Makers of industrial and telecom computers add functions to a main board with a small card that lies parallel above it. They need the lower half of the link: a surface-mount board-to-board receptacle with 64 separate circuits. It is placed by machine and reflow soldered. A technician later presses the card on by hand, power off, often without seeing the connector. Neither the receptacle on its board nor the card on the receptacle may go on the wrong way round. Spacers and screws hold the card and take side loads.

The plug is given: a 64-way IEEE 1386 type, 2 x 32 at 1.00 mm pitch, with fixed contacts on both faces of a blade 32.0 mm long and 1.3 mm thick. Its shroud fits round a body of 32.2 x 3.5 mm with narrower ends, 33.8 x 2.7 mm overall. Fully seated, the shroud and its key stop 1.5 mm above the lower board and the blade 2.0 mm above it. Webs at the blade's ends need gaps 1.3 mm wide, open down to 3.5 mm above the board. The key needs a recess 1.3 mm wide and 0.3 mm deep in one end face.

| Item | Target or limit |
|---|---|
| Yearly volume | 500,000 |
| Area on the board, solder ends included | 40 x 7 mm |
| Height above the board | 6 mm |
| Reach into the board | 1.0 mm |
| Mass | 1.2 g |
| Current | 0.5 A in all circuits at once |
| Resistance of a mated pair | 30 mΩ at most |
| Voltage between neighbours | 100 V |
| Force to mate | 40 N at most |
| Rubbing travel, to clear films | 1 mm at least |
| Life | 100 matings |
| Service temperature | -55 to +85 °C |
| Reflow peak | 260 °C |
| Solder ends level within | 0.10 mm |

## Design

## What the blade and the thumb ask for

The plug's contacts are fixed, so all the spring must be in the receptacle. Each of the 64 circuits needs its own spring, in a space 1.00 mm wide and less than 6 mm high.

For 30 mΩ on gold I aim at 0.4 N or more per contact. The 40 N mating limit shares out at 40 / 64 = 0.63 N per contact. Each contact must hold that in the plastic, and the housing must carry 40 N to the board without overloading the solder.

The blade will not arrive centred. The springs must work with it against either side of its slot, and must not be bent further.

## Choosing the layout

| Question | Chosen | Alternative | Why it loses |
|---|---|---|---|
| Spring | one upright beam per blade face | a fork that grips both faces | it joins the two faces, leaving 32 circuits |
| Beam shape | tapered, 0.66 to 0.35 mm | constant width, same strip | at 0.23 mm of travel, 1.5 x 110,000 x 0.18 x 0.23 / 2.93² = 800 MPa, above the strip's 700 MPa yield |
| Slot | 1.4 mm | 1.6 mm | travel rises to 0.33 mm, and even the tapered beam reaches 840 MPa |
| Solder tails | pointing outward | pointing inward | the bend would end 0.18 mm from the centre line, with no useful flat left |
| Contact entry | from below | from above | the bent tail cannot pass through the floor |
| Outer body | plastic alone | added 0.3 mm steel shell | 71.4 x 4.35 x 0.3 mm³ adds 0.74 g, giving 1.5 g in all |

## A beam that survives an off-centre blade

The crowns of the two rows stand 0.94 mm apart. A centred 1.3 mm blade moves each by (1.3 - 0.94) / 2 = 0.18 mm. Ribs between the contacts form the 1.4 mm slot and stop the blade, so travel stays between 0.13 and 0.23 mm.

The beam is 0.18 mm thick, with a lever of 2.93 mm from seat to crown. Its width follows the lever, so the strain is nearly even along the taper. Integrated along the taper, with E = 110 GPa, the stiffness is 3.1 N/mm:

- Centred: 3.1 x 0.18 = 0.56 N.
- Most travel: 3.1 x 0.23 = 0.713 N, and 6 x 0.713 x 2.93 / (0.66 x 0.18²) = 590 MPa.

These figures assume a rigid seat. I estimate that the give of the plastic lowers the centred force to about 0.45 N, which is to be tested.

Each tip leans back into its cell. It ends 0.08 mm under the rim and 0.11 mm behind the ribs' lead-in, so the blade does not stub on it. At full travel the knee would strike a wall level with the rest of the cell, so a channel, 0.56 mm wide at the knee, runs behind it.

## Holding 64 roots at 1 mm pitch

Each root is 0.66 mm wide, which leaves a web of 0.34 mm between seats. Two barbs bite 0.04 mm each. They sit at different heights, so no web is bitten from both sides at one level and 0.30 mm of plastic remains beside each barb.

The floor hangs 0.3 mm below the long walls. This gives the root 0.78 mm of straight seat; without it there would be 0.65 mm. The seat is 0.01 mm tighter than the strip. Whether all this holds 0.63 N per contact, also after reflow, is for push-out tests to show.

The way through the floor is 0.42 mm wide and 0.65 mm deep. It passes the 0.35 mm crown, which measures 0.54 mm from its face to the back of the tip.

## Finding the plug, and the right way round

The outline and the key recess follow the plug. The end gaps do not yet: with the housing standing on its tails, they open down to 3.5 + 0.05 = 3.55 mm above the board instead of 3.5 mm, so their floor must drop by at least 0.05 mm. The narrow ends stand 0.15 mm above the rim, so they guide the shroud before the blade reaches a contact. Their bevels are only 0.25 mm wide, so mating unseen must be tried by hand. The slot has no draft, so the blade's side play is the same at every depth. Only one end face has the key recess. At the plain end, the key of a reversed plug lands on the floor of the end gap, 2.05 mm short of its seat. Its blade already touches the crowns by then, so this safeguard relies on the power being off.

Two pegs, 34.0 mm apart and 0.8 mm long, locate the housing on the board. They are 1.2 and 0.9 mm in diameter, so it fits one way only.

## Backing up the solder

The feet are 32.1 mm apart, so between them only the tails would carry a push. Three standoffs, 3.0 x 0.4 mm, stand between the rows, level with the feet. The tails lie 0.05 mm lower so that they meet the paste first. They therefore take the push first. Once soldered, they give only about 0.01 mm at 0.63 N each, so feet and standoffs are a stop for harder pushes, and the joints must be tested at 40 N. The long walls stay 0.8 mm above the board, which leaves a way out for the tails and for flux.

## Pieces, materials and processes

| Piece | Count | Material | Process | What it asks of the shape |
|---|---|---|---|---|
| Housing | 1 | PPS-GF40 | injection moulding, parted under the body, gated at one foot | cells open along the pull, 0.5° draft on the tall outer faces and cells, a small slide for the upright groove in one wall |
| Contact | 64 | phosphor bronze, spring temper | progressive stamping, then reel-to-reel plating | one thickness, inside bend radii of 0.54 mm (three thicknesses), a carrier at the tail's end |

Liquid crystal polymer fills thin ribs more easily. Its weld lines are weaker, though, and here the flow meets again behind every core, next to seats under constant load. PPS-GF40 bears 260 °C, but that is only about 20 °C below its melting point.

At 32 million contacts a year, stamping from strip is the natural route. Nickel covers the contact, with gold on the crown and tin on the tail. Contacts lie 2 mm apart on the carrier, which leaves room for pilot holes, so each row is filled from two combs of 16. There are no bought components beyond resin, strip and plating.

## Order of assembly

1. Mould the housing and check that every cell is open.
2. Push in the first comb from below, tips first. It enters 0.16 mm inboard until the tips are through the floor, moves out into line and is pressed home. Break off its carrier at the nicked tail ends.
3. Add the second comb between the first one's contacts, then fill the other row in the same way.
4. Close a ram on the feet. Its flat face under the tails is set back by 0.05 mm, and brings all 64 into one plane.
5. Check tail level, pitch and crown gap by camera, and test for shorts.

## Check against the brief

| Target | Verdict |
|---|---|
| 500,000 a year | processes suit it; tool output to be tested |
| 40 x 7 mm on the board | met: 35.9 x 6.0 mm |
| 6 mm high | met: 5.35 mm, standing on its tails |
| 1.0 mm into the board | met: 0.8 mm |
| 1.2 g | met: about 0.8 g (298 mm³ of plastic, 0.49 g; 64 x 0.51 mm³ of bronze, 0.29 g) |
| 0.5 A in all circuits | to be tested; the tail carries 0.5 / (0.3 x 0.18) = 9.3 A/mm² |
| 30 mΩ | to be tested; the metal of one contact takes about 12 mΩ |
| 100 V | to be tested |
| 40 N to mate | to be tested; sliding takes 64 x 0.56 x 0.3 = 11 N, and the entry peak is estimated at 20 N |
| 1 mm of rubbing | met: 4.38 - 2.0 = 2.4 mm fully seated; spacers that stop the plug more than 1.3 mm early would spoil it |
| 100 matings | to be tested, on the gold |
| -55 to +85 °C, 260 °C reflow | to be tested |
| Level within 0.10 mm | to be tested; the ram sets it |

The trade-offs, and what they leave open:

- **Light row.** With the blade against one side, the other row works at 0.13 mm: 0.40 N in a rigid seat, and an estimated 0.32 N in a real one. That is under my own aim, so the slot must be narrowed or the beam reshaped before release.
- **Crown gap.** It needs tight control. An error that adds 0.05 mm of travel at the worst side takes a rigidly held beam to about 710 MPa, just past yield. The tolerances that add travel have yet to be summed, and must be kept to 0.04 mm.
- **Thin plastic.** The wall behind the tips is 0.35 mm, and only 0.14 mm at the bevelled rim. The ribs are 0.25 mm at the mouth, and the webs between the seats 0.24 mm at the underside, where the seats are funnelled. Filling and flash need moulding tests.
- **Retention.** Friction alone holds the pair, perhaps only 5 N with slippery gold. The card's screws must do the holding.
- **Pick-up.** The open slot offers no flat for a vacuum nozzle, so placing needs a gripper or a removable cap. No cap is in the model yet; one must be drawn unless the buyer confirms that grippers are used.

design.py (build123d, millimetres) builds the pieces and their assembly, and ends with product, the parts list, where each made piece names the folder of its shop programs. Its other words: bodies: what moves as one, the first standing still; joins: how the copies of a body hold; order: each copy with the way it comes from, and how far; show: about six seconds of the product at work; stands: false if it is held, hung or bolted down; mounted: what a wall, door or bench holds; part_of: the larger machine; limbs: a latch, tab or flap that bends as part of its piece; yearly: how many are made in a year; spec: the ratings, loads, sizes and flows of such a product.

FILE: design.py
"""Surface-mount mezzanine receptacle, 2 x 32 contacts at 1.0 mm pitch. Both pieces have z = 0 at the underside of the feet."""
from math import cos, degrees, radians, sin, tan

from build123d import *


# Faces that meet a 64-way mezzanine plug of the IEEE 1386 type
PITCH, PER_ROW = 1.0, 32
BODY_L, BODY_W = 32.2, 3.5
GUIDE_L, GUIDE_W = 33.8, 2.7  # the narrow ends that lead the plug's shroud
SLOT_W, NOTCH_W, NOTCH_Z = 1.4, 1.3, 3.5
SLOT_L, FLOOR_Z = 32.2, 1.8  # the slot has no draft, so the blade's play is the same at every depth
BLADE = 1.3  # thickness of the plug's blade, which is 32.0 long
KEYWAY = 0.3  # depth, in one end face; the other is plain, so that it stops the key of a reversed plug

# Housing
HEIGHT, RIM_Z, STANDOFF, DRAFT = 5.3, 5.15, 0.8, 0.5
EAR_L, GUIDE_R, GUIDE_BEVEL = 0.9, 0.35, 0.25
BEVEL, BLEND = 0.2, 0.25
LENGTH, FOOT_L, FOOT_W, FOOT_H, FOOT_R = 35.9, 1.9, 6.0, 1.0, 0.15
PEG_X, PEG_D, PEG_H, PEG_BEVEL = 17.0, 1.2, 0.8, 0.2
KEY_PEG_D = 0.9  # thinner, so that the connector fits its board one way only
LEAD_IN_W, LEAD_IN_H = 0.15, 0.5
CELL_W, CELL_Y = 0.75, 1.37  # at the mouth
ROOM_Y, CHANNEL_W, CHANNEL_Y = 0.97, 0.6, 1.1  # the knee swings into a channel; at each rib the wall stays thick
FLARE_Z, TIP_ROOM_Z = 4.55, 4.8  # between these a cell widens to give the contact's tip room
KEEL_Z, SEAT_Z = 0.5, 1.45  # the floor hangs below the walls, to lengthen the contacts' seats
PASSAGE_W, PASSAGE_Y = 0.42, 0.25  # lets the crown through the floor, and leaves a lip of 0.12 on each side
PINCH, FUNNEL = 0.01, 0.05  # a seat is so much tighter than the strip, and so much wider at its mouth
PAD_L, PAD_W, PAD_PITCH, PADS = 3.0, 0.4, 8.0, 3
GROOVE_X, GROOVE_Z, GROOVE_W, GROOVE_H = 3.0, 2.85, 0.25, 1.7
GROOVE_DEPTH = 0.15

# Contact
STRIP = 0.18
BEND_R = 3 * STRIP  # hard strip, bent along its rolling direction
TAIL_W, TAIL_Y = 0.3, 3.0
SINK = 0.05  # the tails lie below the feet and standoffs, so that they meet the board first
NICK = 0.06  # at the tail's end, where the carrier breaks off
ROOT_W, ROOT_Y = 0.66, 0.81
BARB, BARB_LAND, BARB_RAMP = 0.04, 0.08, 0.17
BARB_Z = {1: 0.88, -1: 1.13}  # on the two edges; staggered, so that no web is bitten from both sides at one height
TAPER_Z = 2.85  # from its seat to here the beam is flat, and tapers so that it is evenly strained
LEAN = 15  # above the knee
CROWN_W, CROWN_Z = 0.35, 4.38
TIP, TIP_ANGLE = 0.22, 50  # the tip ends under the rim and 0.1 behind the ribs' lead-in, out of the blade's way
# A centred blade bends each beam by 0.18, at 0.45 N. The ribs end its travel at 0.23 and 470 MPa (590 in a rigid seat).
GAP = 0.94  # between the two rows' crowns

BACK_Y = ROOT_Y + STRIP / 2
MID_R = BEND_R + STRIP / 2
ROOT_Z = BEND_R + STRIP - SINK
TAIL = TAIL_Y - ROOT_Y - MID_R
SLANT = (ROOT_Y - (GAP + STRIP) / 2 - 2 * MID_R * (1 - cos(radians(LEAN)))) / sin(radians(LEAN))
KNEE_Z = CROWN_Z - 2 * MID_R * sin(radians(LEAN)) - SLANT * cos(radians(LEAN))
FLEX, MOST_FLEX = (round(degrees((width - GAP) / 2 / (CROWN_Z - SEAT_Z)), 2) for width in (BLADE, SLOT_W))

# The contact from the tail's end: a straight, then a bend
RUNS = [(TAIL, -90), (KNEE_Z - ROOT_Z, LEAN), (SLANT, -LEAN - TIP_ANGLE)]
# The two edges of its flat part, as (half width, z)
EDGES = {side: [(TAIL_W / 2, ROOT_Z), (ROOT_W / 2, ROOT_Z), (ROOT_W / 2, z), (ROOT_W / 2 + BARB, z),
                (ROOT_W / 2 + BARB, z + BARB_LAND), (ROOT_W / 2, z + BARB_LAND + BARB_RAMP),
                (ROOT_W / 2, SEAT_Z), (CROWN_W / 2, TAPER_Z)] for side, z in BARB_Z.items()}
PLACES = [Rot(0, 0, turn) * Pos((i - (PER_ROW - 1) / 2) * PITCH, 0, PEG_H) for turn in (0, 180) for i in range(PER_ROW)]
ON_BASE = (Align.CENTER, Align.CENTER, Align.MIN)


def make_housing():
    with BuildPart() as body:
        with BuildSketch(Plane.XY.offset(STANDOFF)):
            Rectangle(BODY_L, BODY_W)
        extrude(amount=RIM_Z - STANDOFF, taper=DRAFT)
        chamfer(body.edges().group_by(Axis.Z)[-1].filter_by(Axis.X), BEVEL)
        with Locations((0, 0, KEEL_Z)):
            Box(BODY_L, GUIDE_W, STANDOFF - KEEL_Z, align=ON_BASE)

    # The room for two contacts that face each other, flared behind their tips
    with BuildPart() as cell:
        with BuildSketch(Plane.XY.offset(HEIGHT)):
            Rectangle(CELL_W, 2 * ROOM_Y)
            Rectangle(CHANNEL_W, 2 * CHANNEL_Y)
        extrude(amount=HEIGHT - SEAT_Z, dir=(0, 0, -1), taper=DRAFT)
        for z, back in ((FLARE_Z, BACK_Y), (TIP_ROOM_Z, CELL_Y), (HEIGHT, CELL_Y)):
            draft = (HEIGHT - z) * tan(radians(DRAFT))
            with BuildSketch(Plane.XY.offset(z)):
                Rectangle(CELL_W - 2 * draft, 2 * (back - draft))
        loft(ruled=True)

    # A T-shaped way through the floor: the passage for the crown and the seat for the root, both with a funnel
    with BuildPart() as seat:
        for width, front in ((PASSAGE_W, PASSAGE_Y), (ROOT_W, BACK_Y - STRIP + PINCH)):
            for z, ease in ((KEEL_Z, FUNNEL), (ROOT_Z, 0), (SEAT_Z, 0)):
                with BuildSketch(Plane.XY.offset(z)):
                    with Locations((0, (front + BACK_Y) / 2)):
                        Rectangle(width + 2 * ease, BACK_Y - front + 2 * ease)
            loft(ruled=True)
        mirror(about=Plane.XZ)

    with BuildPart() as housing:
        # End guides, blended into the feet and standing proud of the rim
        with BuildSketch(Plane.XY.offset(STANDOFF)):
            RectangleRounded(GUIDE_L, GUIDE_W, GUIDE_R)
        extrude(amount=HEIGHT - STANDOFF, taper=DRAFT)
        chamfer(housing.edges().group_by(Axis.Z)[-1], GUIDE_BEVEL)
        with BuildSketch():
            with GridLocations(LENGTH - FOOT_L, 0, 2, 1):
                RectangleRounded(FOOT_L, FOOT_W, FOOT_R)
        extrude(amount=FOOT_H)
        level = housing.edges().filter_by_position(Axis.Z, FOOT_H - 0.01, FOOT_H + 0.01)
        fillet([e for e in level if abs(e.center().Y) < GUIDE_W / 2 and abs(e.center().X) < GUIDE_L / 2], BLEND)
        with Locations((0, 0, RIM_Z)):
            Box(GUIDE_L - 2 * EAR_L, BODY_W, HEIGHT, align=ON_BASE, mode=Mode.SUBTRACT)
        add(body.part)

        # Locating pegs
        for x, d in ((-PEG_X, PEG_D), (PEG_X, KEY_PEG_D)):
            with Locations((x, 0, -PEG_H)):
                Cylinder(d / 2, PEG_H, align=ON_BASE)
        chamfer(housing.edges().group_by(Axis.Z)[0], PEG_BEVEL)

        # Standoffs, level with the feet
        with GridLocations(PAD_PITCH, 0, PADS, 1):
            Box(PAD_L, PAD_W, KEEL_Z, align=ON_BASE)

        # The slot, with a lead-in at each end
        with BuildSketch(Plane.XZ):
            with BuildLine():
                Polyline((0, FLOOR_Z), (SLOT_L / 2, FLOOR_Z), (SLOT_L / 2, NOTCH_Z - LEAD_IN_H),
                         (SLOT_L / 2 + LEAD_IN_W, NOTCH_Z), (0, NOTCH_Z))
                mirror(about=Plane.YZ)
            make_face()
        extrude(amount=SLOT_W / 2, both=True, mode=Mode.SUBTRACT)

        # Its mouth and the end notches, with the lead-in on ribs and guides
        for width, reach in ((SLOT_W, SLOT_L / 2 + LEAD_IN_W), (NOTCH_W, LENGTH / 2)):
            with BuildSketch(Plane.YZ):
                with BuildLine():
                    Polyline((0, NOTCH_Z), (width / 2, NOTCH_Z), (width / 2, HEIGHT - LEAD_IN_H),
                             (SLOT_W / 2 + LEAD_IN_W, HEIGHT), (0, HEIGHT))
                    mirror(about=Plane.YZ)
                make_face()
            extrude(amount=reach, both=True, mode=Mode.SUBTRACT)

        # Keyway
        with Locations((-GUIDE_L / 2, 0, FOOT_H + BLEND)):
            Box(2 * KEYWAY, NOTCH_W, HEIGHT, align=ON_BASE, mode=Mode.SUBTRACT)

        # Cells and seats
        with GridLocations(PITCH, 0, PER_ROW, 1):
            add(cell.part, mode=Mode.SUBTRACT)
            add(seat.part, mode=Mode.SUBTRACT)

        # Upright groove in the front wall
        with Locations((GROOVE_X, -BODY_W / 2, GROOVE_Z)):
            Box(GROOVE_W, 2 * GROOVE_DEPTH, GROOVE_H, mode=Mode.SUBTRACT)
    return housing.part


def make_contact():
    with BuildPart() as contact:
        # Side view: tail, root, beam, knee, crown and tip
        with BuildSketch(Plane.YZ):
            with BuildLine():
                at, way = Vector(TAIL_Y, STRIP / 2 - SINK), Vector(-1, 0)
                for straight, angle in RUNS:
                    line = Line(at, at + way * straight)
                    bend = JernArc(line @ 1, way, MID_R, angle)
                    at, way = bend @ 1, bend % 1
                Line(at, at + way * TIP)
            trace(line_width=STRIP)
        extrude(amount=PITCH / 2, both=True)

        # Front view: narrow tail, barbed root, tapered beam
        right, left = ([(side * x, z) for x, z in ((TAIL_W / 2, -SINK), *edge, (CROWN_W / 2, HEIGHT))]
                       for side, edge in EDGES.items())
        with BuildSketch(Plane.XZ):
            Polygon(*right, *left[::-1], align=None)
        extrude(amount=TAIL_Y, both=True, mode=Mode.INTERSECT)
        chamfer(contact.edges().group_by(Axis.Y)[-1].filter_by(Axis.Z), NICK)
    return contact.part


if __name__ == "__main__":
    housing, contact = make_housing(), make_contact()
    assembly = Compound(children=[
        Pos(0, 0, PEG_H) * housing,  # Housing-1
        *[place * contact for place in PLACES],  # Contact
    ])

CONTACTS = [f"Contact-{i + 1}" for i in range(len(PLACES))]
BEAMS = [f"beam {i + 1}" for i in range(len(PLACES))]
# Each row goes in as two combs, its odd and its even places; each one's carrier is then broken off, and is not drawn
COMBS = [(side, row[first::2]) for side, row in ((1, CONTACTS[:PER_ROW]), (-1, CONTACTS[PER_ROW:])) for first in (0, 1)]
# A comb enters SHIFT inboard until its tips are through the floor, and is then cammed into line and pressed home.
SHIFT, RAMP, PRESS = 0.16, 0.3, 2.4

product = {
    "name": "Surface-mount board-to-board receptacle, 64 contacts, 1.0 mm pitch",
    "yearly": 500000,
    "pieces": {
        "Housing": {"folder": "housing", "material": "PPS-GF40", "finish": "#404052 plastic"},
        # Spring-temper CuSn8 with a yield of 700 MPa, nickel-plated; only the crown is gold and the tail is tinned
        "Contact": {"folder": "contact", "material": "phosphor bronze", "finish": "gold"},
    },
    "bodies": {"housing": ["Housing-1", *CONTACTS]},
    "joins": [[name, "Housing-1", "press"] for name in CONTACTS],  # held by the barbs
    "limbs": [{"name": beam, "of": name, "box": [[-PITCH / 2, 0, SEAT_Z], [PITCH / 2, CELL_Y, HEIGHT]],
               "at": (place * Pos(0, ROOT_Y, SEAT_Z)).position, "axis": -place.x_axis.direction, "range": [0, MOST_FLEX]}
              for beam, name, place in zip(BEAMS, CONTACTS, PLACES)],
    "order": [{"put": ["Housing-1"]},
              *[{"put": comb, "path": [[0, 0, -PRESS], [0, -side * SHIFT, -RAMP], [0, 0, -PRESS]]} for side, comb in COMBS]],
    "show": [{"move": dict.fromkeys(BEAMS, angle), "seconds": 1.5} for angle in (FLEX, 0, FLEX, 0)],
    "stands": False, "mounted": ["Housing-1", *CONTACTS],  # tails soldered to the board, pegs in its holes
    "part_of": "circuit board that carries a mezzanine card",
    "spec": {
        "size": [LENGTH, FOOT_W, HEIGHT + PEG_H], "grams": 0.8,
        "mates": [["Housing-1", "IEEE 1386 plug, 64 ways"]],
        "amps": dict.fromkeys(CONTACTS, 0.5),
        "loads": [{"on": "Housing-1", "newtons": 40, "way": [0, 0, -1]}],  # the most that mating may take
    },
}
